**Hand-over note: visit to a farm-supply dealer group**

The dealers want a towed fertilizer spreader for people with paddocks, smallholdings and sports fields. Their customers pull with quad bikes and garden tractors, which offer a hitch ball and no power outlet of any kind. They expect to sell 600 a year at a middle price.

What they asked for:

- It spreads granular fertilizer and pelleted lime, 2 to 5 mm, up to 1.2 kg/L and sometimes damp.
- It holds at least 180 L. Users will fill it to the brim from 25 kg bags, so the filling edge may be no higher than 1.45 m when hitched.
- It covers a strip at least 7 m wide at 12 km/h, its top working speed. Nothing may fly at the driver. Either side can be held back beside a path or ditch.
- The driver opens and shuts it from the seat with one hand and at most 80 N. The handle's end stays within 600 mm of the hitch ball, measured along the ground. It stays put over ruts and comes back to the same rate every time. When shut, it drops no granules.
- It fits a 2 in (50.8 mm) ball that sits 250 to 380 mm above the ground, and rides within 3 degrees of level on any of them.
- It doesn't scrub the grass in turns, and can be towed on the road without spreading.
- Unhitched, it stands in a bay 2 m deep and 1.25 m wide.
- Two people lift it onto a pickup, so it weighs 100 kg at most when empty.
- It lives outdoors and is hosed down after use.

The maker is a sheet-metal and tube fabricator working in small batches. Its lathe takes nothing longer than 300 mm, and it has no machine for cutting gear teeth.

# The design

**Throwing 7 m from a machine 1.25 m wide**

A drop spreader covers only its own width, so the granules must be thrown. I choose a flat spinning disc with four vanes. An electric motor would need a battery that somebody has to charge, since the tow vehicle gives no power. A wheel already turns whenever the machine should spread, so the wheel drives the disc.

At 12 km/h a 414 mm tyre turns at 16.1 rad/s. Driven one to one, vane tips at 268 mm would run at 4.3 m/s. The disc sits 542 mm above the ground, a fall of 0.33 s, so that gives a strip of under 3 m. A step-up of 2.4 gives 10.4 m/s and 3.4 m to each side, or 6.9 m, before adding the speed at which granules slide outward along the vanes. With that and air drag, I estimate 7.7 m.

**A cone that empties itself**

The wall stands at 60 degrees to the ground, so that damp granules slide. A 45 degree wall on the same mouth and foot would hold only 118 L. A 70 degree wall would lift the filling edge to 1.68 m. At 60 degrees the cone holds 205 L to the brim, with its edge 1.29 m up. It also unrolls to a half ring of 975 mm radius, which one 1 x 2 m sheet yields in 1.5 mm steel. In 2 mm the cone would weigh 5.6 kg more, and the fertilizer stretches the thinner wall at only about 1 MPa.

Brim-full at 1.2 kg/L is 2,410 N; I design for 2,500 N. Two crossbars turn with the disc's shaft just above the floor and break bridges.

**Holding the hopper without standing in the fan**

Four posts round the hopper would put two of them in the path of the granules. Instead, one bent hoop rises in front of the disc, and a stay on each side reaches back to the cone. The cost is a lever arm: the load hangs 336 mm behind the legs at the stays. With about 225 N of hopper, each leg takes 2,725 x 0.336 / 2 = 458 N m. In 50 x 4 mm tube that is 74 MPa, or 149 MPa if a rut doubles it; S355 keeps that under half its yield. The stays are 5 mm S355. Doublers inside the cone spread the bolt loads, and a tube across it keeps it round.

The hopper sits over the axle, so its load hardly reaches the ball. The disc throws from 128 mm above the tops of the tyres, which leaves the sides clear. A folded guard stops granules that fly forward; seen from the shaft, it covers 44 degrees either side of straight ahead.

**One wheel drives, the other coasts**

A solid axle would drag one tyre in every turn. A differential costs another set of gears. I use two half axles, each running in a flange bearing outside and on a stub of the gearbox's cross shaft inside. Only the left one is pinned to its stub. Pulling that pin stops the disc for the road.

The full machine weighs about 3,530 N, so on level ground at most 1,800 N rests on each wheel, 104 mm outside its bearing. In 30 mm bar that bends at 71 MPa. The half axles are 377 mm long, too long for the lathe, so they are C45 bright bar used at its drawn diameter, then sawn, drilled and reamed.

**Gears without a gear cutter**

The bevel pair has 24 and 10 teeth in a coarse module of 4. The teeth are cast close to shape in 42CrMo4 and hardened, with 0.6 mm of backlash to absorb casting error. Open gears would be cheaper, but fertilizer dust would grind them away. The cast-iron case therefore holds grease behind lip seals, and all four of its ball bearings are size 6004.

The upright shaft spans 469 mm from pinion to agitator. It is made in two lengths that meet in the disc's hub.

**A gate the driver can trust**

Three slides would need linking together. One shutter plate, turning under the floor, opens and closes three outlets at once, up to 2,200 mm2. Under it, a second plate turns 26 degrees either way to cover an outer outlet. Both are stainless and turn on an acetal bush.

A straight rod joins the shutter to a 660 mm lever. A latch would ask the driver for a second movement, so friction holds the lever. Disc springs press two washers with 2.6 kN: 2 x 2,600 N x 0.25 to 0.30 x 19 mm gives 25 to 30 N m, against 3.5 N m from the lever's own weight. A wing screw stops the lever at the chosen rate. Screwed right in, it locks the lever shut.

**Meeting every ball**

The drawbar pivots at the frame, and a telescopic brace above it has three pin holes. These level the machine for balls at about 230, 315 and 400 mm.

**Making 600 a year**

- Flat and folded parts are laser cut and press-braked, with holes clear of the bends. The S355 stays fold at a 10 mm inside radius.
- The hopper is rolled and welded down the rear, where it has no bolts.
- The disc and the rim halves are spun, which needs only a mandrel. Their profiles have no undercut.
- The frame is MIG welded in a jig and then powder coated, with close seats masked.
- Tyres, coupler, bearings, seals, springs, pins, rod ends and fasteners are bought.

**Order of assembly**

1. Weld and coat the frame.
2. Build the gearbox: lay in the gears, slide the cross shaft through, lower in the upright shaft, close the cover. Bolt it under the beam.
3. Pass each half axle, with its bearing and hub, onto its stub. Fit the drive pin before locking the bearings, so that the holes line up whatever the welded frame's tolerance. Fit the wheels.
4. Add drawbar, disc, guard, stays and lever.
5. Lower on the hopper with its gate and rod, fit the agitator, bolt the rod to the lever and add the brace.

**Check against the brief**

- Volume: met, 205 L.
- Filling edge: met, 1.31 m at the worst lean.
- Damp fertilizer: to be tested.
- Brim-full load: to be tested. The legs are well inside yield; I estimate about 120 MPa at the stays' folds. Fatigue in ruts, at the stay lugs' welds and in the turning half axles, has still to be worked out.
- 7 m strip: to be tested. It narrows with speed, to an estimated 5.4 m at 8 km/h.
- Driver's protection and one-sided spreading: to be tested in the field.
- Hand force: about 55 N by calculation; to be tested with a full hopper.
- Handle: met, about 430 mm from the ball when open and 515 mm when shut.
- Repeatable rate: met, by the screw stop.
- Lever over ruts: met by calculation; friction holds seven times its own weight.
- Shut gate: met; the gap is 0.7 mm with the plates lying flat and about 1 mm if granules tip them, against 2 mm granules.
- Ball and level: met, within 1.8 degrees.
- Turns and road towing: met, though the drive pin is reached from under the beam.
- Bay: met, 1.93 x 1.12 m.
- Empty mass: missed, 105 kg. The thick hoop, stays and doublers cost it, and I keep them for strength; the prop named below takes another 2.1 kg. Before release, 5 kg must still come out of the beam, hangers and gear case, whose thinner sections have to be worked out. A lower cone can give only about 1.5 kg of that, since the 25 L it holds beyond what was asked fill just its top 36 mm. The model doesn't have these lighter parts yet, and the brim-full load must be tested on them and on the 1.5 mm cone.
- Outdoor life: to be tested. The floor and vanes are painted mild steel and will chip, so both must change to stainless, like the shutter, before release.
- Price: not costed.

Two more points are still open, and one trade-off remains. A full machine puts only about 90 N on the ball and tips back at an estimated 3 degrees nose-up, so it must be filled only when hitched and unhitched only when empty. Even hitched, it pulls up on the ball on climbs of more than about 4 degrees and takes weight off the tow vehicle's rear wheels. The axle must move back under the load. It now runs on the gearbox's cross shaft, which has to stay under the disc, so it will need inner bearings of its own and a chain to that shaft. How far it moves and what this adds to the mass have to be worked out. Since a rule won't stop a full one from going over backwards, a fixed prop of bent 50 x 3 mm tube is welded under the beam. It lands 400 mm behind the axle, at 13.5 degrees nose-up. By my estimate the machine arrives there with 44 J, and 130 J would take it straight back over the prop; with the foot only 300 mm back, it would arrive with about 80 J where 30 J takes it over. But the foot stands 118 mm right of the middle, so the easier way over is across the line from the foot to the left wheel. That line passes only 153 mm from the centre of gravity, which must rise 12.4 mm to cross it: 3,530 N x 12.4 mm is 44 J. Only about 30 J of the arriving energy turns the machine that way, so it should hold, but with little to spare. A full machine must be tipped back in a test before release; if it goes over, a second prop on the left brings this up to about 130 J and adds 2.1 kg. At rest the prop then carries about 1,200 N, which bends it at 73 MPa. The drop loads it far harder: at its yield of 235 MPa the tube pushes back with about 3,900 N, which needs at least 11 mm to stop 44 J, and it springs only about 2 mm. On concrete it would probably stay bent, so a rubber buffer under the foot must be designed, and that drop is to be tested. The foot rides about 90 mm above level ground to clear ruts, so the coupler can still kick up about 330 mm before the prop lands. There is no shear pin: a jam that skids the tyre loads the lower pinion bearing to about twice its static rating. Before release, the pin in the disc's hub must become a shear pin that breaks below that rating. And the disc slows in left turns, when the driving wheel is on the inside.

design.py (build123d, millimetres) builds the pieces and their assembly, and ends with product, the parts list, where each made piece names the folder of its shop programs. Its other words: bodies: what moves as one, the first standing still; joins: how the copies of a body hold; joints: a tree, each at 0 in the pose drawn; after: joints that move first; holds_by: the pair that keeps a setting, or hand, or load; stops: copies that meet at the end of a range; loops: pins that close a linkage; couples: gears, screws, belts and cables; rolls: how it runs on the floor; order: each copy with the way it comes from, and how far; show: about six seconds of the product at work; along: threaded on before the wire is fixed; carries: the load of its use; yearly: how many are made in a year; spec: the ratings, loads, sizes and flows of such a product. Part 1 of 3:

FILE: design.py
"""Towed broadcast spreader, 210 L: the left wheel drives the disc through a bevel gearbox."""
import math
from functools import cache

from build123d import *


# Machine axes: origin in the middle of the axle, x forward, y to the left, z up the spinner shaft.
TILT = 8  # unhitched, it leans forward on its coupler
THIN, SHEET, PLATE, HEAVY = 2, 3, 5, 8  # stock thicknesses; all but the stays are bent at an inside radius of one thickness
CLEAR = {6: 6.6, 8: 9, 10: 11, 12: 12.5, 14: 14.5}  # bolt holes
PLAY = 0.4  # a side, of a tube between two lugs; the bolt draws them onto its sleeve

# Wheels
TYRE_R, TYRE_W, WHEEL_Y = 207, 165, 475
TREAD_DEPTH, TREAD_PITCHES = 5, 36
BEAD_R, RIM_HALF, RIM_R, BEAD_TIGHT = 101, 68, 115, 1.5  # 8 x 5.375 in rim; the tyre's beads are moulded smaller than their seats
WELL_R, WELL_Z, LEDGE_Z, VALVE_R, VALVE_D = 70, 20, 42, 86, 11.5  # drop centre; hole for a TR13 valve
HUB_D, HUB_IN, HUB_OUT, HUB_FLANGE_D, HUB_FLANGE_T, HUB_BOLT_AT = 40, 55, 8, 112, 8, 40
WHEEL_BOLTS, WHEEL_PCD, WHEEL_BOLT_D, WHEEL_BOLT_L = 4, 90, 10, 20  # into the tapped flange; the rim is one weldment and comes off inflated
SERRATED_FLATS, SERRATED_H, SERRATED_D, SERRATED_EDGE, SERRATED_TEETH = 15, 9.2, 22.3, 1.5, 24  # serrated flange head of a wheel bolt, DIN 6921 M10
AXLE_D, AXLE_FROM = 30, 106  # bright bar h9, as the flange bearings allow at wheel speed
SOCKET_D, SOCKET_DEPTH, DRIVE_PIN_Y, PIN_HOLE = 20.5, 44, 134, 8.2
LINER_D, LINER_L, LINER_SEAT_L, LINER_LEAD = 23, 20, 21.5, 1  # H7 seat of a plain wrapped bush 20 x 23 x 20
RETAINER_D, RETAINER_W, RETAINER_NOSE_D, RETAINER_L, RETAINER_SLIT = 55, 18, 40, 32, 2  # clamp collar that keeps each half axle in its bearing
CLAMP_D, CLAMP_L, CLAMP_R, CLAMP_SEAT, CLAMP_SINK_D = 6, 20, 21, 8, 11  # its cap screw: out from the axle, and the head's seat from the slit's middle
AXLE_L = WHEEL_Y + HUB_OUT - AXLE_FROM
UNIT_L, UNIT_W, UNIT_H, UNIT_G, UNIT_BOLTS = 148, 80, 31, 14, 117  # flange bearing, size 206 (UCFL206)
UNIT_MID, UNIT_SEAT, UNIT_RING, INSERT_W, RACE_D, RACE_BALL = 18, 62, 39.7, 19, 46, 9.5
RING_L, RING_SHORT = 38.1, 15.9  # the inner ring, and from its plain end to the balls

# Chassis
BEAM_REAR, BEAM_FRONT, BEAM_TOP, BEAM_DEPTH, BEAM_HALF = -80, 92, 140, 34, 345
BEAM_LIP, RIB_REAR, RIB_DEPTH = 25, -50, 29  # return lips of the beam, ribs of the bracket under it
HANGER_BOTTOM, HANGER_HOLE = -80, 60  # the axle's collar passes through the hole, behind the flange bearing
BRACKET_X, BRACKET_HALF, BRACKET_DEPTH, BRACKET_BOTTOM = 58, 83, 45, -62
TUBE_D, TUBE_WALL, TUBE_BEND = 50, 3, 125
HOOP_WALL = 4
FOOT_X, FOOT_Y = -104, 118
KNEE_X, KNEE_Y, CROWN_Y, HOOP_H, HOOP_LEAN = 310, 297, 220, 605, 4
TIE_H = 56
PROP_REACH, PROP_LANDS, PROP_KNEE, PROP_FOOT_L, PROP_FOOT_W, PROP_DRAIN_AT = 400, 13.5, -115, 88, 64, 28  # lands so far behind the axle, at so many degrees nose-up
GUARD_TOP, GUARD_H, GUARD_REAR, GUARD_HALF, GUARD_BOLT_H, GUARD_T = 420, 112, 140, 290, 205, 1.5
ARCH_W, ARCH_H = 130, 25  # in the guard's lower edge
GUARD_TAB_W, GUARD_TAB_LAP, GUARD_BOLT_IN = 40, 10, 48  # welded behind the legs, so that these have no holes
HEAD_TOP, HEAD_REACH, HEAD_PAD_L, HEAD_BOLT_DOWN = 862, 88, 75, 40  # a U too narrow for the brake: welded from three plates
BRACE_PIN_DOWN, BRACE_PIN_OUT = 22, 68

# Drawbar, brace and coupler
PIVOT_X, DRAWBAR_TAIL, DRAWBAR_L, DRAWBAR_LUG_H, DRAWBAR_LUG_T = 131, 30, 1170, 76, 6
SLEEVE_D, SLEEVE_BORE, SLEEVE_HOLE = 20, 13, 20.25  # welded through the tubes at each M12 bolt and dressed flush
BALL_X, BALL_D = 1275, 50.8  # socket for a 2 in hitch ball
COUPLER_L, COUPLER_NOSE, COUPLER_DROP, COUPLER_BOLTS = 255, 45, 30, (1050, 1110)
LATCH_AT = (-58, 0, 62)
BRACE_LUG_X, BRACE_LUG_H, BRACE_LUG_R = 895, 62, 25
OUTER_W, OUTER_H, INNER_W, INNER_H, BRACE_WALL, BRACE_END = 50, 60, 45, 55, 2, 19
OUTER_L, INNER_L, LOCK_FROM_END, LOCK_PITCH, LOCK_HOLES, LOCK_HOLE = 640, 560, 55, 50, 3, 10.5

# Hopper and stays
CONE_T = 1.5
CONE_ANGLE, FLOOR_Z, FLOOR_R, HOPPER_TOP, LIP_W, LIP_PLAY, SEAM_GAP = 30, 412, 100, 1083, 22, 0.2, 0.2
SIDE_DOUBLER, HEAD_DOUBLER = (825, 956, 20), (765, 890, 25)  # from z, to z and degrees round; welded inside the cone under its bolts
SPIN_R = 6  # corner radius on the mandrels of disc and rim dishes
STAY_BOLTS_Z, STAY_TAB_TOP, STAY_TAB_HALF = (867, 936), 975, 32
STAY_FOLD_TOP, STAY_HEEL = (52, 872), (-35, 800)  # (x, z) on the side of the cone
LUG_H, LUG_BOLT_OUT, LUG_BOLT_PITCH, LUG_TAIL = 378, 52, 62, 100  # along and out from the leg; the tail spreads the load down the tube
STAY_TIP, STAY_CORNER, STAY_T, STAY_RELIEF = (42, -112), (30, 62), 5, 30
STAY_BEND = 2 * STAY_T  # inside radius of its folds, for S355
STRUT_Z, STRUT_D, STRUT_WALL = 910, 25, 2  # tube across the cone, which the loaded stays would squeeze oval

# Gate under the floor
FLOOR_PLATE_R, GATE_R, SELECTOR_PLATE_R, GATE_GAP, PLATE_GAP = 105, 94, 108, 0.5, 0.2  # the plates lie on their shim, so both gaps open over the shutter
OUTLETS, OUTLET_PITCH, OUTLET_ANGLE, OUTLET_IN, OUTLET_OUT = 3, 46, 18, 50, 85  # each scatters over 45 degrees and more, so their fans merge
OUTLET_AT = -15  # of the middle one: granules fly off 195 degrees on from where they land, so straight behind
BUSH_D, BUSH_L, BUSH_FLANGE_D, BUSH_FLANGE_T, BUSH_HOLE, BUSH_FLAT = 40, 18, 50, 4, 40.4, 2
BUSH_BORE, COVER_BORE, COVER_T = 30, 20.3, 4  # the hopper may stand or sway 5 off the shaft; a loose ring covers the gap
TAB_R, TAB_AT, TAB_W, TAB_BACK, TAB_ROOT, WING_L, WING_ANGLE = 131, 104, 30, 20, 80, 21, 17  # the wing slopes as the rod does
SELECTOR_R, SELECTOR_AT, SELECTOR_THROW, SELECTOR_CRANK, ARM_W = 200, -32, 26, 118, 24
HANDLE_L, HANDLE_W, HANDLE_PIN, HANDLE_LIFT, THIN_NUT_T = 312, 18, 130, 10, 4
POST_FOOT_D, POST_FOOT_L, POST_D, POST_L, POST_HOLE_AT = 16, 14, 8, 9, 4.5
SHUTTER_Z = FLOOR_Z - PLATE - GATE_GAP - SHEET
SELECTOR_Z = SHUTTER_Z - PLATE_GAP - THIN
HANDLE_Z = GUARD_TOP + POST_FOOT_L

# Rate lever and quadrant, placed on the hoop
QUADRANT_Y, QUADRANT_R, QUADRANT_NECK, SADDLE_DEPTH = 165, 103, 70, 38
LEVER_X, LEVER_H, LEVER_RISE, LEVER_SWING = 3, 470, 9, 25
LEVER_L, LEVER_W, LEVER_T, ARM_L, ARM_AT = 660, 25, 8, 135, -124
GRIP_L, GRIP_TIGHT = 115, 0.6
FRICTION_D, SPRINGS, SPRING_T, SPRING_H = 56, 4, 1.5, 1.69  # disc springs in series, each pressed 0.36: 2.6 kN on two friction washers
SHUT_R, SPACER_D, SPACER_L = 80, 16, 20  # shut stop
STOP_R, STOP_L, STOP_TIP, STOP_PITCH = 70, 60, 3.4, 1.25  # rate stop: an M8 screw under the lever
STOP_LUG_DOWN, STOP_LUG_W, STOP_LUG_T, STOP_LUG_IN, STOP_LUG_OUT = 53, 20, 10, 11, 19
TICKS, TICK_SWING, TICK_W, TICK_DEPTH = 6, 20.5, 3, 3  # from fully open to just shut, read at the lever's upper edge
ROD_D, ROD_THREAD, ROD_ENGAGED = 8, 25, 12
EYE_L, EYE_THREAD, EYE_BALL_D, EYE_BALL_W, EYE_HOLE, EYE_WASHER_T = 36, 16, 15.88, 12, 8.4, 1.6  # rod ends M8, ISO 12240-4, each on a washer

# Spinner
DISC_Z, DISC_R, DISC_SKIRT = 335, 205, 14
VANES, VANE_AT, VANE_IN, VANE_OUT, VANE_H, VANE_FOOT, VANE_LIP = 4, 17, 36, 268, 44, 34, 14
VANE_BOLTS, VANE_BOLT_OFF, VANE_BEVEL, VANE_LAND = (110, 175), 21, 20, 0.3
DISC_HUB_D, DISC_HUB_L, SPIGOT_D, SPIGOT_L, HUB_PIN_Z, HUB_BOLT_Z, SPRING_PIN_D, SMALL_PIN_HOLE = 35, 84, 30, 4, 272, 314, 6, 6.2
JOINT_Z, AGITATOR_TOP, BAR_D, BAR_HOLE, BAR_L, BARS_Z = 293, 505, 10, 10.1, 160, (430, 485)

# Gearbox
MODULE, GEAR_TEETH, PINION_TEETH, PRESSURE, FACE_W = 4, 24, 10, 25, 14
ADDENDUM, DEDENDUM, SHIFT, BACKLASH = 0.85, 1.1, 0.25, 0.6
SHAFT_D, STUB_D, COLLAR_D, NOSE_D, STUB_Y = 20, 19.96, 25, 15, 146  # stubs f7
BEARING_D, BEARING_W, SEAL_W, ABUT_D = 42, 12, 7, 26  # 6004 bearings, 20 x 42 x 7 seals
SEAT_D, JOURNAL_D, NOSE_FIT, SLIP_BORE = BEARING_D, SHAFT_D + 0.005, NOSE_D - 0.02, SHAFT_D + 0.03  # J7, k5, g6 and F7
LEAD_IN, LEAD_ANGLE = 1.5, 30  # at the mouth of each seat
CLIP_T, CLIP_GROOVE_D, CLIP_GROOVE_W = 1.75, 44.5, 1.85  # DIN 472 42
KEY_W, KEY_L, KEY_AT, KEY_SUNK, KEYWAY_TO = 6, 20, 32, 3.5, 12.8  # DIN 6885 A 6 x 6
GEAR_TOE, GEAR_HUB_D, BEARING_Y, BOSS_Y = 19, 40, 45, 69
PINION_TOE, PINION_TOP, PINION_PIN_Z, PINION_PIN_D, BEARINGS_Z, NECK_Z = 36.5, 64, 57.5, 5, (70, 106), 130
CASE_REAR, CASE_WALL, CASE_DRAFT, BOSS_D = -52, 6, 1.5, 60
ROOM_W, ROOM_H, ROOM_R, CASE_MID = 92, 118, 12, 6
EARS_Y, EARS_Z, EAR_R, TAP_DEPTH, TAP_DRILL_DEPTH = 110, 100, 10, 18, 22

UP = (Align.CENTER, Align.CENTER, Align.MIN)
DOWN = (Align.CENTER, Align.CENTER, Align.MAX)
CORNER = (Align.MIN, Align.MIN)
SIDES = (-1, 1)  # right, left


def tan(angle):
    return math.tan(math.radians(angle))


def polar(radius, angle):
    return Vector(radius, 0).rotate(Axis.Z, angle)


def seat(point, way):
    """A place whose z looks along way."""
    return Plane(point, z_dir=way).location


def at(place, *point):
    return (place * Pos(*point)).position


def cone_r(z):
    return FLOOR_R + (z - FLOOR_Z) * tan(CONE_ANGLE)


def on_cone(azimuth, z):
    """A place on the outside of the hopper: x runs up the wall, z points out of it."""
    return Rot(0, 0, azimuth) * Pos(cone_r(z), 0, z) * Rot(0, CONE_ANGLE - 90, 0) * Rot(180, 0, 0)


def leg_point(side, height):
    return at(HOOP, 0, side * (KNEE_Y + (CROWN_Y - KNEE_Y) * height / HOOP_H), height)


def beside_cone(x, z):
    """A point of the plane that touches the right side of the hopper."""
    return on_cone(-90, z).position + Vector(x, 0, 0)


def lug_plane(side):
    """Through a leg of the hoop and the top of its stay: x away from the leg, y up it."""
    top, origin = beside_cone(*STAY_FOLD_TOP), leg_point(side, LUG_H)
    up = (leg_point(side, HOOP_H) - origin).normalized()
    normal = (Vector(top.X, -side * top.Y, top.Z) - origin).cross(up)
    return Plane(origin, x_dir=up.cross(normal), z_dir=normal)


def bend(start, end, angle, thickness, on=Plane.XY, radius=None):
    """A bend on a sheet's edge, and the plane of the flange that follows it, left of start to end."""
    radius = radius or thickness
    a, b = on.from_local_coords(start), on.from_local_coords(end)
    edge = Plane(a, x_dir=b - a, z_dir=on.z_dir)
    centre, rise = radius + thickness if angle > 0 else -radius, on.z_dir * thickness
    axis = Axis(edge.from_local_coords((0, 0, centre)), edge.x_dir * math.copysign(1, angle))
    corner = Solid.revolve(Face(Wire.make_polygon([a, b, b + rise, a + rise])), abs(angle), axis)
    return corner, Plane(edge.location * Pos(0, 0, centre) * Rot(angle, 0, 0) * Pos(0, 0, -centre))


# Places that follow from the sizes
POSE = Pos(0, 0, TYRE_R) * Rot(0, TILT, 0)
FOOT_Z = BEAM_TOP + TUBE_D / 2
PROP_Z = BEAM_TOP - BEAM_DEPTH - TUBE_D / 2
PROP_FOOT = Rot(0, PROP_LANDS, 0) * Pos(-PROP_REACH, -FOOT_Y, -TYRE_R)  # on the ground as it lands: x forward, z up
HOOP = Pos(KNEE_X, 0, FOOT_Z) * Rot(0, HOOP_LEAN, 0)
HOOP_PATH = [Vector(FOOT_X, -FOOT_Y, FOOT_Z), leg_point(-1, 0), leg_point(-1, HOOP_H), leg_point(1, HOOP_H), leg_point(1, 0), Vector(FOOT_X, FOOT_Y, FOOT_Z)]
FOOT_SPLAY = math.degrees(math.atan2(KNEE_Y - FOOT_Y, KNEE_X - FOOT_X))
GUARD_TABS = [Plane(leg_point(side, GUARD_BOLT_H), x_dir=(leg_point(side, HOOP_H) - leg_point(side, 0)).cross(Plane(HOOP).x_dir) * -side, z_dir=-Plane(HOOP).x_dir).offset(TUBE_D / 2).location
              for side in SIDES]  # x inboard, z to the rear
GUARD_BOLTS = [tab * Pos(GUARD_BOLT_IN, 0, SHEET + GUARD_T) for tab in GUARD_TABS]
GUARD_X = KNEE_X + (GUARD_TOP - FOOT_Z) * tan(HOOP_LEAN) - (TUBE_D / 2 + SHEET) / math.cos(math.radians(HOOP_LEAN))
HEAD = on_cone(0, HEAD_TOP)
CONE_BOLTS = [(0, HEAD_TOP - HEAD_BOLT_DOWN * math.cos(math.radians(CONE_ANGLE))), *[(side * 90, z) for side in SIDES for z in STAY_BOLTS_Z]]  # azimuth, z
HOPPER_BOLTS = [on_cone(*bolt) for bolt in CONE_BOLTS]
NOSE_X = BALL_X + COUPLER_NOSE
DRAWBAR_DIP = math.degrees(math.asin(at(POSE, PIVOT_X, 0, 0).Z / math.hypot(NOSE_X, COUPLER_DROP)) - math.atan2(COUPLER_DROP, NOSE_X))
DRAWBAR = Pos(PIVOT_X, 0, 0) * Rot(0, DRAWBAR_DIP - TILT, 0)
BRACE_TOP, BRACE_FOOT = at(HEAD, -BRACE_PIN_DOWN, 0, BRACE_PIN_OUT), at(DRAWBAR, BRACE_LUG_X, 0, BRACE_LUG_H)
BRACE_L = (BRACE_TOP - BRACE_FOOT).length
BRACE = Plane(BRACE_FOOT, x_dir=(0, 1, 0), z_dir=BRACE_TOP - BRACE_FOOT).location
LOCK_AT = OUTER_L - BRACE_END - LOCK_FROM_END
OUTER_HOLES = [(0, SLEEVE_HOLE), *[(LOCK_AT - k * LOCK_PITCH, LOCK_HOLE) for k in range(LOCK_HOLES)]]
INNER_HOLES = [(0, SLEEVE_HOLE), (LOCK_AT - BRACE_L, LOCK_HOLE)]
QUADRANT = HOOP * Pos(LEVER_X, QUADRANT_Y, LEVER_H) * Rot(90, 0, 0)  # x forward, y up, z inboard
LEVER = QUADRANT * Pos(0, 0, THIN) * Rot(0, 0, LEVER_RISE)
SHUT = Rot(0, 0, LEVER_RISE + LEVER_SWING)  # x along the shut lever, on the quadrant
SHUT_STOP = LEVER_RISE + LEVER_SWING + math.degrees(math.asin((LEVER_W + SPACER_D) / 2 / SHUT_R))
STOP_DOWN = (STOP_R + STOP_TIP) * tan(LEVER_SWING) + LEVER_W / 2 / math.cos(math.radians(LEVER_SWING))  # the screw's tip under the open lever
STOP = QUADRANT * SHUT * Pos(STOP_R, 0, THIN + LEVER_T / 2) * Rot(90, 0, 0)  # z down the screw
WING_BEND, WING = bend((TAB_R + TAB_W / 2, TAB_BACK), (TAB_R - TAB_W / 2, TAB_BACK), WING_ANGLE, SHEET, Plane(Rot(0, 0, TAB_AT)))
ARM_EYE = LEVER * Pos(polar(ARM_L, ARM_AT)) * Pos(0, 0, LEVER_T + EYE_WASHER_T + EYE_BALL_W / 2)
TAB_EYE = Pos(0, 0, SHUTTER_Z) * WING.location * Pos(TAB_W / 2, WING_L, SHEET + EYE_WASHER_T + EYE_BALL_W / 2)
ROD_L = (ARM_EYE.position - TAB_EYE.position).length - 2 * (EYE_L - ROD_ENGAGED)
HANDLE = Rot(0, 0, SELECTOR_AT) * Pos(SELECTOR_R, 0, HANDLE_Z) * Rot(0, 0, 90)
VANE_PLACES = [Rot(0, 0, VANE_AT + k * 360 / VANES) for k in range(VANES)]
VANE_HOLES = [at(place, r, VANE_BOLT_OFF) for place in VANE_PLACES for r in VANE_BOLTS]
WHEEL_HOLES = [polar(WHEEL_PCD / 2, (k + 0.5) * 360 / WHEEL_BOLTS) for k in range(WHEEL_BOLTS)]
EARS = [(y * EARS_Y / 2, CASE_MID + z * EARS_Z / 2) for y in SIDES for z in SIDES]
SIDE_GROOVE_Y = BEARING_Y + BEARING_W
NECK_GROOVES_Z = (BEARINGS_Z[0] - CLIP_GROOVE_W, BEARINGS_Z[1] + BEARING_W)
SHIM_Z = SELECTOR_Z - 1

# Inside faces of the spun pieces, (r, z), before their corners are rounded
DISH_LINE = [(HUB_D / 2 + 0.25, THIN), (WELL_R - 4, THIN), (WELL_R, WELL_Z), (BEAD_R - THIN, LEDGE_Z), (BEAD_R - THIN, RIM_HALF + THIN), (RIM_R - 4, RIM_HALF + THIN), (RIM_R - 1.5, RIM_HALF + 9)]
VALVE_Z = WELL_Z + (LEDGE_Z - WELL_Z) * (VALVE_R - WELL_R) / (BEAD_R - THIN - WELL_R)
VALVE = seat((VALVE_R, 0, VALVE_Z), (WELL_Z - LEDGE_Z, 0, BEAD_R - THIN - WELL_R))  # square to the wall
DISC_LINE = [(SPIGOT_D / 2 + 0.25, THIN), (DISC_R - THIN, THIN), (DISC_R - THIN, DISC_SKIRT)]


def spun(line):
    """A shell of even wall round the z axis."""
    with BuildPart() as shell:
        with BuildSketch(Plane.XZ):
            with BuildLine():
                FilletPolyline(*line, radius=SPIN_R)
                offset(amount=THIN, side=Side.RIGHT)
            make_face()
        revolve(axis=Axis.Z)
    return shell.part


def turned(profile):
    """A solid round the z axis from its (r, z) outline."""
    with BuildPart() as body:
        with BuildSketch(Plane.XZ):
            with BuildLine():
                Polyline(*profile, close=True)
            make_face()
        revolve(axis=Axis.Z)
    return body.part


def bent(path, radius, diameter, wall=0):
    """Rod or tube along a path of straights and bends."""
    with BuildPart() as bar:
        with BuildLine() as line:
            for k, corner in enumerate(path[1:-1]):
                before, after = (path[k] - corner).normalized(), (path[k + 2] - corner).normalized()
                setback = radius / tan(before.get_angle(after) / 2)
                Line(arc @ 1 if k else path[0], corner + before * setback)
                arc = TangentArc(corner + before * setback, corner + after * setback, tangent=-before)
            Line(arc @ 1, path[-1])
        with BuildSketch(Plane(path[0], z_dir=path[1] - path[0])):
            Circle(diameter / 2)
            if wall:
                Circle(diameter / 2 - wall, mode=Mode.SUBTRACT)
        sweep(path=line.wire())
    return bar.part


def cross_hole(z, diameter, turn=0):
    """A hole right through a shaft or tube that runs along z."""
    return Rot(0, 0, turn) * Pos(0, 0, z) * Solid.make_cylinder(diameter / 2, 200, Plane.YZ.offset(-100))

# ---------------------------------------------------------------- frame


def make_beam():
    half, depth = (BEAM_FRONT - BEAM_REAR) / 2 - 2 * PLATE, BEAM_DEPTH - 4 * PLATE
    with BuildPart() as beam:
        with BuildSketch():
            Rectangle(2 * half, 2 * BEAM_HALF)
            with Locations((-(BEAM_FRONT + BEAM_REAR) / 2, 0)):
                Circle(SHAFT_D / 2 + 4, mode=Mode.SUBTRACT)  # for the pinion shaft
        extrude(amount=PLATE)
        for side in SIDES:
            corner, flange = bend((side * half, side * BEAM_HALF), (side * half, -side * BEAM_HALF), -90, PLATE)
            add(corner)
            with BuildSketch(flange):
                Rectangle(2 * BEAM_HALF, depth, align=CORNER)
            extrude(amount=PLATE)
            corner, lip = bend((0, depth), (2 * BEAM_HALF, depth), -90, PLATE, flange)
            add(corner)
            with BuildSketch(lip):
                Rectangle(2 * BEAM_HALF, BEAM_LIP - 2 * PLATE, align=CORNER)
            extrude(amount=PLATE)
    return beam.part


def make_hanger():
    waist = BEAM_TOP - BEAM_DEPTH - 6
    with BuildPart() as hanger:
        with BuildSketch() as outline:
            Polygon((-42, HANGER_BOTTOM), (42, HANGER_BOTTOM), (BEAM_FRONT, waist), (BEAM_FRONT, BEAM_TOP), (BEAM_REAR, BEAM_TOP), (BEAM_REAR, waist), align=None)
            fillet(outline.vertices().group_by(Axis.Y)[0], 30)
            fillet(outline.vertices().group_by(Axis.Y)[-1], 2 * PLATE)
            Circle(HANGER_HOLE / 2, mode=Mode.SUBTRACT)
            with GridLocations(0, UNIT_BOLTS, 1, 2):
                Circle(CLEAR[14] / 2, mode=Mode.SUBTRACT)
        extrude(amount=HEAVY / 2, both=True)
    return hanger.part

def make_bracket():
    """Channel under the beam: the gearbox bolts to the inside of its web, the drawbar lugs are welded outside."""
    half, top = BRACKET_HALF - 2 * PLATE, BEAM_TOP - PLATE
    depth, reach = BRACKET_DEPTH - 2 * PLATE, BRACKET_X - PLATE - RIB_REAR
    outline = [(top, 0), (BRACKET_BOTTOM, 0), (BRACKET_BOTTOM, depth), (top - RIB_DEPTH, depth), (top - RIB_DEPTH / 2, reach), (top, reach)]
    with BuildPart() as bracket:
        with BuildSketch():
            with Locations((-half, BRACKET_BOTTOM)):
                Rectangle(2 * half, top - BRACKET_BOTTOM, align=CORNER)
            with Locations(*EARS):
                Circle(CLEAR[8] / 2, mode=Mode.SUBTRACT)
        extrude(amount=PLATE)
        for start, end in (((half, top), (half, BRACKET_BOTTOM)), ((-half, BRACKET_BOTTOM), (-half, top))):
            corner, flange = bend(start, end, -90, PLATE)
            add(corner)
            with BuildSketch(flange):
                Polygon(*[(abs(z - start[1]), y) for z, y in outline], align=None)
            extrude(amount=PLATE, dir=flange.z_dir)
    return bracket.part


def make_drawbar_lug():
    root, half = BRACKET_X + PLATE - PIVOT_X, DRAWBAR_LUG_H / 2
    with BuildPart() as lug:
        with BuildSketch() as outline:
            Polygon((root, -half), (DRAWBAR_TAIL, 8 - half), (DRAWBAR_TAIL, half - 8), (root, half), align=None)
            fillet(outline.vertices().group_by(Axis.X)[-1], 15)
            Circle(CLEAR[12] / 2, mode=Mode.SUBTRACT)
        extrude(amount=DRAWBAR_LUG_T / 2, both=True)
    return lug.part


def make_hoop():
    return bent(HOOP_PATH, TUBE_BEND, TUBE_D, HOOP_WALL)


def make_prop():
    """Catches a full machine that tips back; it lies under the beam on the right, away from the drive pin, and is mitred to its foot."""
    knee, foot = Vector(PROP_KNEE, -FOOT_Y, PROP_Z), PROP_FOOT.position
    with BuildPart() as prop:
        add(bent([Vector(BEAM_FRONT, -FOOT_Y, PROP_Z), knee, foot + (foot - knee) * 0.2], TUBE_BEND, TUBE_D, TUBE_WALL))
        split(bisect_by=Plane(PROP_FOOT * Pos(0, 0, SHEET)))
    return prop.part


def make_prop_foot():
    with BuildPart() as foot:
        with BuildSketch():
            RectangleRounded(PROP_FOOT_L, PROP_FOOT_W, 10)
            with Locations((PROP_DRAIN_AT, 0)):  # drains the tube
                Circle(4, mode=Mode.SUBTRACT)
        extrude(amount=SHEET)
    return foot.part


def make_guard_tab():
    with BuildPart() as tab:
        with BuildSketch():
            with Locations((-GUARD_TAB_LAP, 0)):
                Rectangle(GUARD_TAB_LAP + GUARD_BOLT_IN, GUARD_TAB_W, align=(Align.MIN, Align.CENTER))
            with Locations((GUARD_BOLT_IN, 0)):
                Circle(GUARD_TAB_W / 2)
                Circle(CLEAR[8] / 2, mode=Mode.SUBTRACT)
        extrude(amount=SHEET)
    return tab.part


TIE_WING = TIE_H / 2 + 8  # from a tube's middle to the bend


def make_rear_tie():
    """Joins the feet of the hoop and closes their ends."""
    half = FOOT_Y - TIE_WING * math.cos(math.radians(FOOT_SPLAY)) - 2 * SHEET * math.sin(math.radians(FOOT_SPLAY))
    with BuildPart() as tie:
        with BuildSketch():
            Rectangle(2 * half, TIE_H)
        extrude(amount=SHEET)
        for side in SIDES:
            corner, wing = bend((side * half, side * TIE_H / 2), (side * half, -side * TIE_H / 2), FOOT_SPLAY, SHEET)
            add(corner)
            with BuildSketch(wing):
                Rectangle(TIE_H, TIE_WING, align=CORNER)
                with Locations((TIE_H / 2, TIE_WING)):
                    Circle(TIE_H / 2)
            extrude(amount=SHEET)
    return tie.part


def make_stay_lug():
    half = LUG_BOLT_PITCH / 2 + 22
    with BuildPart() as lug:
        with BuildSketch() as outline:
            Polygon((TUBE_D / 2, -LUG_TAIL), (TUBE_D / 2 + HEAVY, -LUG_TAIL), (LUG_BOLT_OUT + 18, 6 - half), (LUG_BOLT_OUT + 18, half - 6), (TUBE_D / 2, half), align=None)
            fillet(outline.vertices().group_by(Axis.X)[-1], 14)
            with Locations((LUG_BOLT_OUT, 0)), GridLocations(0, LUG_BOLT_PITCH, 1, 2):
                Circle(CLEAR[10] / 2, mode=Mode.SUBTRACT)
        extrude(amount=HEAVY / 2, both=True)
    return lug.part


def make_head_pad():
    """Lies on the cone; the cheeks stand on it, welded from the inside."""
    with BuildPart() as pad:
        with BuildSketch():
            Rectangle(HEAD_PAD_L, INNER_W + 2 * (PLAY + PLATE), align=(Align.MAX, Align.CENTER))
            with Locations((-HEAD_BOLT_DOWN, 0)):
                Circle(CLEAR[10] / 2, mode=Mode.SUBTRACT)
        extrude(amount=PLATE)
    return pad.part


def make_head_cheek():
    """Straddles the crown of the hoop and holds the brace."""
    crown = at(HEAD.inverse() * HOOP, 0, 0, HOOP_H)
    with BuildPart() as cheek:
        with BuildSketch() as outline:
            with Locations((0, PLATE)):
                Rectangle(-crown.X, HEAD_REACH - PLATE, align=(Align.MAX, Align.MIN))
            fillet(outline.vertices().group_by(Axis.Y)[-1], 6)
            with Locations((crown.X, crown.Z)):
                Circle(TUBE_D / 2, mode=Mode.SUBTRACT)
            with Locations((-BRACE_PIN_DOWN, BRACE_PIN_OUT)):
                Circle(CLEAR[12] / 2, mode=Mode.SUBTRACT)
        extrude(amount=PLATE / 2, both=True)
    return cheek.part


def make_quadrant():
    """Hangs from the hoop's left bend; carries the lever's pivot and both stops. Its scale is notched, so that paint can't fill it."""
    bend_y = CROWN_Y - TUBE_BEND * tan(45 - math.degrees(math.atan2(KNEE_Y - CROWN_Y, HOOP_H)) / 2)
    saddle = HOOP_H - TUBE_BEND + math.sqrt((TUBE_BEND - TUBE_D / 2) ** 2 - (QUADRANT_Y + HEAVY - bend_y) ** 2) - LEVER_H
    rear, front, top = -QUADRANT_NECK / 2 - LEVER_X, QUADRANT_NECK / 2 - LEVER_X, saddle + SADDLE_DEPTH
    heel, first = (at(SHUT, x, -STOP_LUG_DOWN) for x in (STOP_R / 4, math.sqrt(QUADRANT_R**2 - STOP_LUG_DOWN**2)))
    last = polar(QUADRANT_R, SHUT_STOP + 12)
    with BuildPart() as quadrant:
        with BuildSketch(Plane.XY.offset(-HEAVY)) as outline:
            with BuildLine():
                Polyline(last, (front, top), (rear, top), (rear, heel.Y), heel, first)
                RadiusArc(first, last, -QUADRANT_R)
            make_face()
            fillet(outline.vertices().group_by(Axis.Y)[0], 12)
            with Locations((-LEVER_X, saddle + TUBE_D)):
                SlotOverall(2 * TUBE_D, TUBE_D + 0.1, rotation=90, mode=Mode.SUBTRACT)
            Circle(CLEAR[12] / 2, mode=Mode.SUBTRACT)
            with Locations(polar(SHUT_R, SHUT_STOP)):
                Circle(CLEAR[8] / 2, mode=Mode.SUBTRACT)
            with PolarLocations(QUADRANT_R, TICKS, LEVER_RISE + math.degrees(math.asin(LEVER_W / 2 / QUADRANT_R)), TICK_SWING, endpoint=True):
                Polygon((-TICK_DEPTH, 0), (TICK_DEPTH, -TICK_W), (TICK_DEPTH, TICK_W), align=None, mode=Mode.SUBTRACT)
        extrude(amount=HEAVY)
    return quadrant.part


def make_stop_lug():
    """Welded under the quadrant and then tapped M8 for the rate stop."""
    with BuildPart() as lug:
        with BuildSketch(Plane.XZ.offset(STOP_LUG_OUT)):
            Rectangle(STOP_LUG_W, STOP_LUG_T, align=(Align.CENTER, Align.MIN))
        extrude(amount=-STOP_LUG_OUT - STOP_LUG_IN)
        Cylinder(4, STOP_LUG_T, align=UP, mode=Mode.SUBTRACT)
    return lug.part


def make_right_stay():
    """A tapered angle: its side bolts to the lug, the tab at the top of its back lies on the cone."""
    lug, cone = lug_plane(-1), Plane(on_cone(-90, STAY_BOLTS_Z[0]))
    tip, top, heel = lug.from_local_coords(STAY_TIP), beside_cone(*STAY_FOLD_TOP), beside_cone(*STAY_HEEL)
    back = Plane(tip, x_dir=top - tip, z_dir=(top - tip).cross(heel - tip))
    side_angle, tab_angle = back.z_dir.get_angle(-lug.z_dir), back.z_dir.get_angle(cone.z_dir)
    side_back, tab_back = STAY_BEND * tan(side_angle / 2), (STAY_BEND + STAY_T) * tan(tab_angle / 2)
    top, heel = back.to_local_coords(top), back.to_local_coords(heel)
    across = (heel - top).normalized()
    inward = across.rotate(Axis.Z, 90) * tab_back
    fold = Vector(0, side_back), Vector(top.X - STAY_RELIEF, side_back)
    kink = top + across * 16 + inward, heel + inward
    with BuildPart() as stay:
        with BuildSketch(back):
            with BuildLine():
                Polyline(*kink, (0, side_back + 12), *fold)
                TangentArc(kink[0], fold[1], tangent=inward)  # a round relief where the two folds meet
            make_face()
        extrude(amount=STAY_T, dir=back.z_dir)
        corner, side = bend(fold[1], fold[0], -side_angle, STAY_T, back, STAY_BEND)
        add(corner)
        on_side = [side.to_local_coords(lug.from_local_coords(p)) for p in ((STAY_CORNER[0], STAY_TIP[1] + 8), STAY_CORNER)]
        with BuildSketch(side):
            Polygon((0, 0), (fold[1].X, 0), *[(p.X, p.Y) for p in on_side], (0, 6), align=None)
        extrude(amount=STAY_T)
        corner, tab = bend(kink[1], kink[0], tab_angle, STAY_T, back, STAY_BEND)
        add(corner)
        on_tab = [tab.to_local_coords(beside_cone(x, z)) for x, z in ((STAY_TAB_HALF + 2, STAY_BOLTS_Z[0] + 12), (STAY_TAB_HALF, STAY_TAB_TOP), (-STAY_TAB_HALF, STAY_TAB_TOP), (-STAY_TAB_HALF - 6, STAY_HEEL[1] + 14))]
        with BuildSketch(tab) as outline:
            Polygon((0, 0), ((kink[1] - kink[0]).length, 0), *[(p.X, p.Y) for p in on_tab], align=None)
            fillet(outline.vertices().sort_by(Axis.Y)[-2:], 24)
        extrude(amount=STAY_T)
        with Locations(*[on_cone(-90, z) for z in STAY_BOLTS_Z], *[lug.location * Pos(LUG_BOLT_OUT, k * LUG_BOLT_PITCH / 2) for k in SIDES]):
            Cylinder(CLEAR[10] / 2, 4 * STAY_T, mode=Mode.SUBTRACT)
    return stay.part


def make_left_stay():
    return make_right_stay().mirror(Plane.XZ)


def make_guard():
    """Stops granules that fly forward; its top carries the selector's post."""
    angle = 90 + HOOP_LEAN
    setback = 2 * GUARD_T * tan(angle / 2)
    with BuildPart() as guard:
        with BuildSketch(Plane.XY.offset(-GUARD_T)) as top:
            with Locations((GUARD_REAR, 0)):
                Rectangle(GUARD_X - setback - GUARD_REAR, 2 * GUARD_HALF, align=(Align.MIN, Align.CENTER))
            fillet(top.vertices().group_by(Axis.X)[0], 4)
            post = at(HANDLE, HANDLE_PIN, 0)
            with Locations((post.X, post.Y)):
                Circle(POST_D / 2 + 0.1, mode=Mode.SUBTRACT)
        extrude(amount=GUARD_T)
        corner, front = bend((GUARD_X - setback, GUARD_HALF), (GUARD_X - setback, -GUARD_HALF), -angle, GUARD_T, Plane.XY.offset(-GUARD_T))
        add(corner)
        with BuildSketch(front) as apron:
            Rectangle(2 * GUARD_HALF, GUARD_H - setback, align=CORNER)
            fillet(apron.vertices().group_by(Axis.Y)[-1], 4)
            arch = ARCH_H / 2 + ARCH_W**2 / 8 / ARCH_H
            with Locations((GUARD_HALF, GUARD_H - setback - ARCH_H + arch)):
                Circle(arch, mode=Mode.SUBTRACT)
            holes = [front.to_local_coords(place.position - Vector(0, 0, GUARD_TOP)) for place in GUARD_BOLTS]
            with Locations(*[(p.X, p.Y) for p in holes]):
                Circle(CLEAR[8] / 2, mode=Mode.SUBTRACT)
        extrude(amount=GUARD_T)
    return guard.part


# ---------------------------------------------------------------- drawbar


def make_drawbar():
    with BuildPart() as bar:
        with BuildSketch(Plane.XY.offset(-DRAWBAR_TAIL)):
            Circle(TUBE_D / 2)
            Circle(TUBE_D / 2 - TUBE_WALL, mode=Mode.SUBTRACT)
        extrude(amount=DRAWBAR_L)
        add([cross_hole(z, SLEEVE_HOLE) for z in (0, *COUPLER_BOLTS)], mode=Mode.SUBTRACT)
    return bar.part


def make_sleeve():
    return ring(SLEEVE_BORE, SLEEVE_D, TUBE_D)


def make_short_sleeve():
    return ring(SLEEVE_BORE, SLEEVE_D, INNER_W)


def make_brace_lug():
    """Welded on the sides of the drawbar; the pair springs open a few tenths to take the painted brace."""
    with BuildPart() as lug:
        with BuildSketch():
            Rectangle(2 * BRACE_LUG_R, BRACE_LUG_H + 2, align=(Align.CENTER, Align.MAX))
            Circle(BRACE_LUG_R)
            Circle(CLEAR[12] / 2, mode=Mode.SUBTRACT)
        extrude(amount=PLATE / 2, both=True)
    return lug.part


def brace_tube(width, height, start, length, holes):
    with BuildPart() as tube:
        with BuildSketch(Plane.XY.offset(start)):
            RectangleRounded(width, height, 2 * BRACE_WALL)
            RectangleRounded(width - 2 * BRACE_WALL, height - 2 * BRACE_WALL, BRACE_WALL, mode=Mode.SUBTRACT)
        extrude(amount=length)
        add([cross_hole(z, d) for z, d in holes], mode=Mode.SUBTRACT)
    return tube.part


def make_outer_brace():
    return brace_tube(OUTER_W, OUTER_H, -BRACE_END, OUTER_L, OUTER_HOLES)


def make_inner_brace():
    return brace_tube(INNER_W, INNER_H, BRACE_END - INNER_L, INNER_L, INNER_HOLES)


# ---------------------------------------------------------------- wheels


def make_inner_dish():
    """The two dishes are seam-welded round their heels to a one-piece rim."""
    with BuildPart() as dish:
        add(spun(DISH_LINE))
        with Locations(*WHEEL_HOLES):
            Cylinder(CLEAR[WHEEL_BOLT_D] / 2, 4 * THIN, mode=Mode.SUBTRACT)
    return dish.part


def make_rim_dish():
    with BuildPart() as dish:
        add(make_inner_dish())
        with Locations(VALVE):
            Cylinder(VALVE_D / 2, 4 * THIN, mode=Mode.SUBTRACT)
    return dish.part


HUB_BORE, HUB_FLANGE_BORE = AXLE_D + 0.2, HUB_D + 0.4  # the hub slides on the bright bar of the half axle


def make_wheel_hub():
    with BuildPart() as hub:
        with BuildSketch(Plane.XY.offset(-HUB_IN)):
            Circle(HUB_D / 2)
            Circle(HUB_BORE / 2, mode=Mode.SUBTRACT)
        extrude(amount=HUB_IN + HUB_OUT)
        chamfer(hub.edges().filter_by(GeomType.CIRCLE).group_by(Axis.Z)[-1], 0.5)
        add(cross_hole(-HUB_BOLT_AT, PIN_HOLE), mode=Mode.SUBTRACT)
    return hub.part


def make_hub_flange():
    with BuildPart() as flange:
        add(ring(HUB_FLANGE_BORE, HUB_FLANGE_D, HUB_FLANGE_T))
        with Locations(*WHEEL_HOLES):
            Cylinder(WHEEL_BOLT_D / 2, HUB_FLANGE_T, align=UP, mode=Mode.SUBTRACT)
    return flange.part


def make_free_axle():
    """The bush in the mouth of its socket runs on the cross shaft's stub; behind the bush the socket is clear of it."""
    r, seat_r = SOCKET_D / 2, LINER_D / 2
    with BuildPart() as axle:
        Cylinder(AXLE_D / 2, AXLE_L, align=UP)
        add(turned([(0, 0), (seat_r + LINER_LEAD, 0), (seat_r, LINER_LEAD), (seat_r, LINER_SEAT_L), (r, LINER_SEAT_L + (seat_r - r) / tan(59)),
                    (r, SOCKET_DEPTH), (0, SOCKET_DEPTH + r / tan(59))]), mode=Mode.SUBTRACT)
        add(cross_hole(WHEEL_Y - HUB_BOLT_AT - AXLE_FROM, PIN_HOLE), mode=Mode.SUBTRACT)
    return axle.part


def make_half_axle():
    """The driving one: its pin lies behind the bush."""
    with BuildPart() as axle:
        add(make_free_axle())
        add(cross_hole(DRIVE_PIN_Y - AXLE_FROM, PIN_HOLE), mode=Mode.SUBTRACT)
    return axle.part


RETAINER_BORE = AXLE_D + 0.03  # before the screw draws it shut
CLAMP = Pos(CLAMP_SEAT, CLAMP_R, RETAINER_W / 2) * Rot(0, 90, 0)  # under the screw's head


def make_axle_collar():
    """Grips the plain bar wherever the drive pin has put it; its nose reaches through the hanger to the bearing's inner ring."""
    with BuildPart() as collar:
        Cylinder(RETAINER_D / 2, RETAINER_W, align=UP)
        Cylinder(RETAINER_NOSE_D / 2, RETAINER_L, align=UP)
        Cylinder(RETAINER_BORE / 2, RETAINER_L, align=UP, mode=Mode.SUBTRACT)
        Box(RETAINER_SLIT, RETAINER_D, RETAINER_L, align=(Align.CENTER, Align.MIN, Align.MIN), mode=Mode.SUBTRACT)
        with Locations(CLAMP):
            Cylinder(CLAMP_SINK_D / 2, RETAINER_D, align=UP, mode=Mode.SUBTRACT)
            Cylinder(CLEAR[CLAMP_D] / 2, CLAMP_SEAT, align=DOWN, mode=Mode.SUBTRACT)
            Cylinder(CLAMP_D / 2, RETAINER_D, align=DOWN, mode=Mode.SUBTRACT)  # M6 beyond the slit
    return collar.part

# ---------------------------------------------------------------- gearbox


def case_outline(grow=0):
    with BuildSketch() as outline:
        with Locations((0, CASE_MID)):
            RectangleRounded(ROOM_W + 2 * (CASE_WALL + grow), ROOM_H + 2 * (CASE_WALL + grow), ROOM_R + grow)
        with Locations(*EARS):
            Circle(EAR_R + grow)
        fillet([v for v in outline.vertices() if min((Vector(v) - Vector(ear)).length for ear in EARS) < EAR_R + grow + 0.01 and abs(v.X) < EARS_Y / 2], 6)
    return outline.sketch


def case_body(stock=0):
    """The outside of the casting, parted at x = 0; stock is left on the faces that are milled."""
    with BuildPart() as body:
        for reach in (BRACKET_X + stock, CASE_REAR - stock):
            extrude(Plane.YZ * case_outline(1.5), amount=abs(reach), dir=(reach, 0, 0), taper=CASE_DRAFT)
        Cylinder(BOSS_D / 2, NECK_Z + stock, align=UP)
        fillet([e for e in body.edges() if e.geom_type == GeomType.ELLIPSE and e.length > 20], 4)
        with BuildSketch() as bosses:
            Rectangle(BOSS_D / 2, 2 * (BOSS_Y + stock), align=(Align.MIN, Align.CENTER))
            Rectangle(BOSS_D / 2 + 5, ROOM_W + 2 * CASE_WALL + 1, align=(Align.MIN, Align.CENTER))
            fillet([v for v in bosses.vertices() if abs(v.X - BOSS_D / 2) < 0.01 and abs(v.Y) < BOSS_Y - 1], 4)
        revolve(axis=Axis.Y)
    return body.part


def case_room(open_to=CASE_REAR):
    with BuildPart() as room:
        with BuildSketch(Plane.YZ.offset(open_to)), Locations((0, CASE_MID)):
            RectangleRounded(ROOM_W, ROOM_H, ROOM_R)
        extrude(amount=BRACKET_X - CASE_WALL - open_to)
        fillet(room.edges().group_by(Axis.X)[-1], 4)
    return room.part

def make_gear_case():
    with BuildPart() as case:
        add(case_body())
        add(case_room(), mode=Mode.SUBTRACT)
        Cylinder(SEAT_D / 2, 2 * BOSS_Y, rotation=(90, 0, 0), mode=Mode.SUBTRACT)
        Cylinder(SEAT_D / 2, NECK_Z, align=UP, mode=Mode.SUBTRACT)
        with Locations(*[seat(mouth, mouth) for mouth in ((0, -BOSS_Y, 0), (0, BOSS_Y, 0), (0, 0, NECK_Z))]):
            Cone(SEAT_D / 2, SEAT_D / 2 + LEAD_IN * tan(LEAD_ANGLE), LEAD_IN, align=DOWN, mode=Mode.SUBTRACT)
        with Locations(*[seat((0, side * SIDE_GROOVE_Y, 0), (0, side, 0)) for side in SIDES], *[(0, 0, z) for z in NECK_GROOVES_Z]):
            Cylinder(CLIP_GROOVE_D / 2, CLIP_GROOVE_W, align=UP, mode=Mode.SUBTRACT)
        with Locations(*[seat((x, y, z), (x, 0, 0)) for x in (CASE_REAR, BRACKET_X) for y, z in EARS]):  # M8
            Cylinder(4, TAP_DEPTH, align=DOWN, mode=Mode.SUBTRACT)
            Cylinder(3.4, TAP_DRILL_DEPTH, align=DOWN, mode=Mode.SUBTRACT)
    return case.part


PLUG_Z = 30


def make_case_cover():
    """The case is packed with grease through the plug."""
    with BuildPart() as cover:
        with BuildSketch():
            add(case_outline())
            with Locations(*EARS):
                Circle(CLEAR[8] / 2, mode=Mode.SUBTRACT)
            with Locations((0, PLUG_Z)):
                Circle(5, mode=Mode.SUBTRACT)  # M10 x 1
        extrude(amount=PLATE)
    return cover.part


def bevel_points(teeth, mate, shift):
    """Pitch cone angle and length, (r, z) from the apex of tooth tip and rim at the heel, and the toe's size as a share of the heel's."""
    angle, cone = math.degrees(math.atan2(teeth, mate)), MODULE * math.hypot(teeth, mate) / 2
    tip, rim = (Vector(h * MODULE, cone).rotate(Axis.Z, -angle) for h in (ADDENDUM + shift, shift - DEDENDUM - 1))
    return angle, cone, tip, rim, 1 - FACE_W / cone


def bevel_gear(teeth, mate, shift, toe, hub):
    """Straight bevel teeth: the involute of the back cone, drawn in toward the apex."""
    angle, cone, tip, rim, small = bevel_points(teeth, mate, shift)
    pitch = cone * tan(angle)
    base, root = pitch * math.cos(math.radians(PRESSURE)), pitch + (shift - DEDENDUM) * MODULE
    gap = (MODULE * (math.pi / 2 - 2 * shift * tan(PRESSURE)) + BACKLASH / 2) / 2 / pitch

    def flank(r):
        roll = math.acos(min(base / r, 1))
        return polar(r, math.degrees(gap + math.tan(roll) - roll - tan(PRESSURE)) + PRESSURE) - Vector(pitch, 0)

    start, end = max(base, root), pitch + (ADDENDUM + shift) * MODULE + 0.5
    with BuildPart() as space:
        for size in (small - 0.1, 1.05):
            with BuildSketch(Plane(Rot(0, angle, 0) * Pos(0, 0, cone * size))) as section:
                with BuildLine():
                    ThreePointArc(*[flank(r) * size for r in (start, (start + end) / 2, end)])
                    if root < base:
                        Line(flank(root) * size, flank(base) * size)
                    Polyline(flank(end) * size, ((end - pitch + 1) * size, 0), (flank(root).X * size, 0), flank(root) * size)
                make_face()
                mirror(about=Plane.XZ)
                fillet(section.vertices().group_by(Axis.X)[0], 0.25 * MODULE * size)
        loft(ruled=True)
    toe_tip = tip * small
    with BuildPart() as gear:
        add(turned([(0, toe), (toe_tip.X - (toe - toe_tip.Y) / tan(angle), toe), toe_tip, tip, rim, (hub[0][0], rim.Y), *hub, (0, hub[-1][1])]))
        with PolarLocations(0, teeth):
            add(space.part, mode=Mode.SUBTRACT)
    return gear.part


def gear_blank():
    hub = [(GEAR_HUB_D / 2, BEARING_Y - 1), (COLLAR_D / 2, BEARING_Y - 1), (COLLAR_D / 2, BEARING_Y)]  # bears on the inner ring only
    with BuildPart() as gear:
        add(bevel_gear(GEAR_TEETH, PINION_TEETH, -SHIFT, GEAR_TOE, hub))
        fillet(gear.edges().filter_by(GeomType.CIRCLE).filter_by(lambda e: abs(e.radius - GEAR_HUB_D / 2) < 0.01).sort_by(Axis.Z)[0], 2)
    return gear.part


def pinion_blank():
    return bevel_gear(PINION_TEETH, GEAR_TEETH, SHIFT, PINION_TOE, [(ABUT_D / 2, PINION_TOP)])


def make_bevel_gear():
    with BuildPart() as gear:
        add(gear_blank())
        Cylinder(SLIP_BORE / 2, BEARING_Y, align=UP, mode=Mode.SUBTRACT)
        Box(KEYWAY_TO, KEY_W, BEARING_Y, align=(Align.MIN, Align.CENTER, Align.MIN), mode=Mode.SUBTRACT)
    return gear.part


def make_pinion():
    with BuildPart() as pinion:
        add(pinion_blank())
        Cylinder(NOSE_D / 2, PINION_TOP, align=UP, mode=Mode.SUBTRACT)
        add(cross_hole(PINION_PIN_Z, PINION_PIN_D), mode=Mode.SUBTRACT)
    return pinion.part


def stepped(*steps):
    """The (r, z) outline of a shaft from its (diameter, from, to) lengths, with both ends chamfered."""
    line = [(d / 2, z) for d, *ends in steps for z in ends]
    (r0, z0), (r1, z1) = line[0], line[-1]
    return [(0, z0), (r0 - 1, z0), (r0, z0 + 2), *line[1:-1], (r1, z1 - 2), (r1 - 1, z1), (0, z1)]


CROSS_SHAFT = stepped((STUB_D, -STUB_Y, -BOSS_Y), (JOURNAL_D, -BOSS_Y, -BEARING_Y), (COLLAR_D, -BEARING_Y, GEAR_TOE), (JOURNAL_D, GEAR_TOE, BOSS_Y), (STUB_D, BOSS_Y, STUB_Y))
PINION_SHAFT = stepped((NOSE_FIT, PINION_TOE, PINION_TOP), (JOURNAL_D, PINION_TOP, BEARINGS_Z[0] + BEARING_W), (COLLAR_D, BEARINGS_Z[0] + BEARING_W, BEARINGS_Z[1]),
                       (JOURNAL_D, BEARINGS_Z[1], NECK_Z), (STUB_D, NECK_Z, JOINT_Z))
KEY_SEAT = Plane((SHAFT_D / 2 - KEY_SUNK, 0, KEY_AT), x_dir=(0, 0, 1), z_dir=(1, 0, 0)).location


def make_cross_shaft():
    """z runs to the right, where the gear sits, so that the disc turns anticlockwise from above."""
    with BuildPart() as shaft:
        add(turned(CROSS_SHAFT))
        add(KEY_SEAT * make_key(), mode=Mode.SUBTRACT)
        add(cross_hole(-DRIVE_PIN_Y, PIN_HOLE), mode=Mode.SUBTRACT)
    return shaft.part


def make_pinion_shaft():
    """Its bearings are pressed against the collar before it goes into the case."""
    # The upright shaft is two lengths that meet in the disc's hub, for the lathe's 300 mm
    with BuildPart() as shaft:
        add(turned(PINION_SHAFT))
        add([cross_hole(PINION_PIN_Z, PINION_PIN_D), cross_hole(HUB_PIN_Z, SPRING_PIN_D)], mode=Mode.SUBTRACT)
    return shaft.part


# ---------------------------------------------------------------- spinner


def make_disc():
    """Built skirt up, as it is spun."""
    with BuildPart() as disc:
        add(spun(DISC_LINE))
        with Locations(*[(p.X, -p.Y) for p in VANE_HOLES]):
            Cylinder(CLEAR[6] / 2, 4 * THIN, mode=Mode.SUBTRACT)
    return disc.part


def make_disc_hub():
    with BuildPart() as hub:
        Cylinder(DISC_HUB_D / 2, DISC_HUB_L, align=DOWN)
        Cylinder(SPIGOT_D / 2, SPIGOT_L, align=UP)
        chamfer(hub.edges().group_by(Axis.Z)[-1], 0.5)
        Cylinder(SLIP_BORE / 2, 3 * DISC_HUB_L, mode=Mode.SUBTRACT)
        add([cross_hole(HUB_PIN_Z - DISC_Z + THIN, SPRING_PIN_D), cross_hole(HUB_BOLT_Z - DISC_Z + THIN, SMALL_PIN_HOLE)], mode=Mode.SUBTRACT)
    return hub.part


def make_vane(bevel=True):
    """A channel that opens into the turning: its bevelled foot scoops granules off the disc and carries them past the rim."""
    length = VANE_OUT - VANE_IN
    with BuildPart() as vane:
        with BuildSketch() as foot:
            with Locations((VANE_IN, 2 * THIN)):
                Rectangle(length, VANE_FOOT - 2 * THIN, align=CORNER)
            fillet(foot.vertices().group_by(Axis.Y)[-1], 4)
            with Locations(*[(r, VANE_BOLT_OFF) for r in VANE_BOLTS]):
                Circle(CLEAR[6] / 2, mode=Mode.SUBTRACT)
        extrude(amount=THIN)
        if bevel:
            split(bisect_by=Plane(Pos(0, VANE_FOOT, VANE_LAND) * Rot(-VANE_BEVEL, 0, 0)), keep=Keep.BOTTOM)
        corner, blade = bend((VANE_OUT, 2 * THIN), (VANE_IN, 2 * THIN), 90, THIN)
        add(corner)
        with BuildSketch(blade):
            Rectangle(length, VANE_H - 4 * THIN, align=CORNER)
        extrude(amount=THIN)
        corner, lip = bend((0, VANE_H - 4 * THIN), (length, VANE_H - 4 * THIN), 90, THIN, blade)
        add(corner)
        with BuildSketch(lip) as top:
            Rectangle(length, VANE_LIP - 2 * THIN, align=CORNER)
            fillet(top.vertices().group_by(Axis.Y)[-1], 4)
        extrude(amount=THIN)
    return vane.part


def make_agitator_shaft():
    with BuildPart() as shaft:
        with BuildSketch(Plane.XY.offset(JOINT_Z + 1)):
            Circle(SHAFT_D / 2)
        extrude(amount=AGITATOR_TOP - JOINT_Z - 1)
        add(cross_hole(HUB_BOLT_Z, SMALL_PIN_HOLE), mode=Mode.SUBTRACT)
        add([cross_hole(z, BAR_HOLE, 90 * k) for k, z in enumerate(BARS_Z)], mode=Mode.SUBTRACT)
    return shaft.part


def make_agitator_bar():
    with BuildPart() as bar:
        Cylinder(BAR_D / 2, BAR_L)
    return bar.part


# ---------------------------------------------------------------- hopper and gate


def cone_plate(low, high, turn, thickness, depth, bolts):
    """Sheet rolled to the hopper's cone, about the +x side; depth: how far it lies under the hopper's outside."""
    with BuildPart() as plate:
        with BuildSketch(Plane.XZ.rotated((0, 0, -turn / 2))), Locations(Pos(cone_r(low), low) * Rot(0, 0, -CONE_ANGLE) * Pos(-depth, 0)):
            Rectangle(thickness, (high - low) / math.cos(math.radians(CONE_ANGLE)), align=(Align.MAX, Align.MIN))
        revolve(axis=Axis.Z, revolution_arc=turn)
        with Locations(*[on_cone(*bolt) for bolt in bolts]):
            Cylinder(CLEAR[10] / 2, 4 * (depth + thickness), mode=Mode.SUBTRACT)
    return plate.part


def make_hopper():
    """One blank, rolled and butt-welded down the rear."""
    with BuildPart() as hopper:
        add(cone_plate(FLOOR_Z, HOPPER_TOP, 360, CONE_T, 0, CONE_BOLTS))
        Box(HOPPER_TOP, SEAM_GAP, 2 * HOPPER_TOP, align=(Align.MAX, Align.CENTER, Align.MIN), mode=Mode.SUBTRACT)
    return hopper.part


def make_side_doubler():
    return cone_plate(*SIDE_DOUBLER, SHEET, CONE_T, [(0, z) for z in STAY_BOLTS_Z])


def make_head_doubler():
    return cone_plate(*HEAD_DOUBLER, PLATE, CONE_T, CONE_BOLTS[:1])


LIP_R = cone_r(HOPPER_TOP) + LIP_PLAY


def make_hopper_rim():
    """Flat bar rolled on edge and welded round the mouth."""
    return ring(2 * LIP_R, 2 * (LIP_R + LIP_W), SHEET)
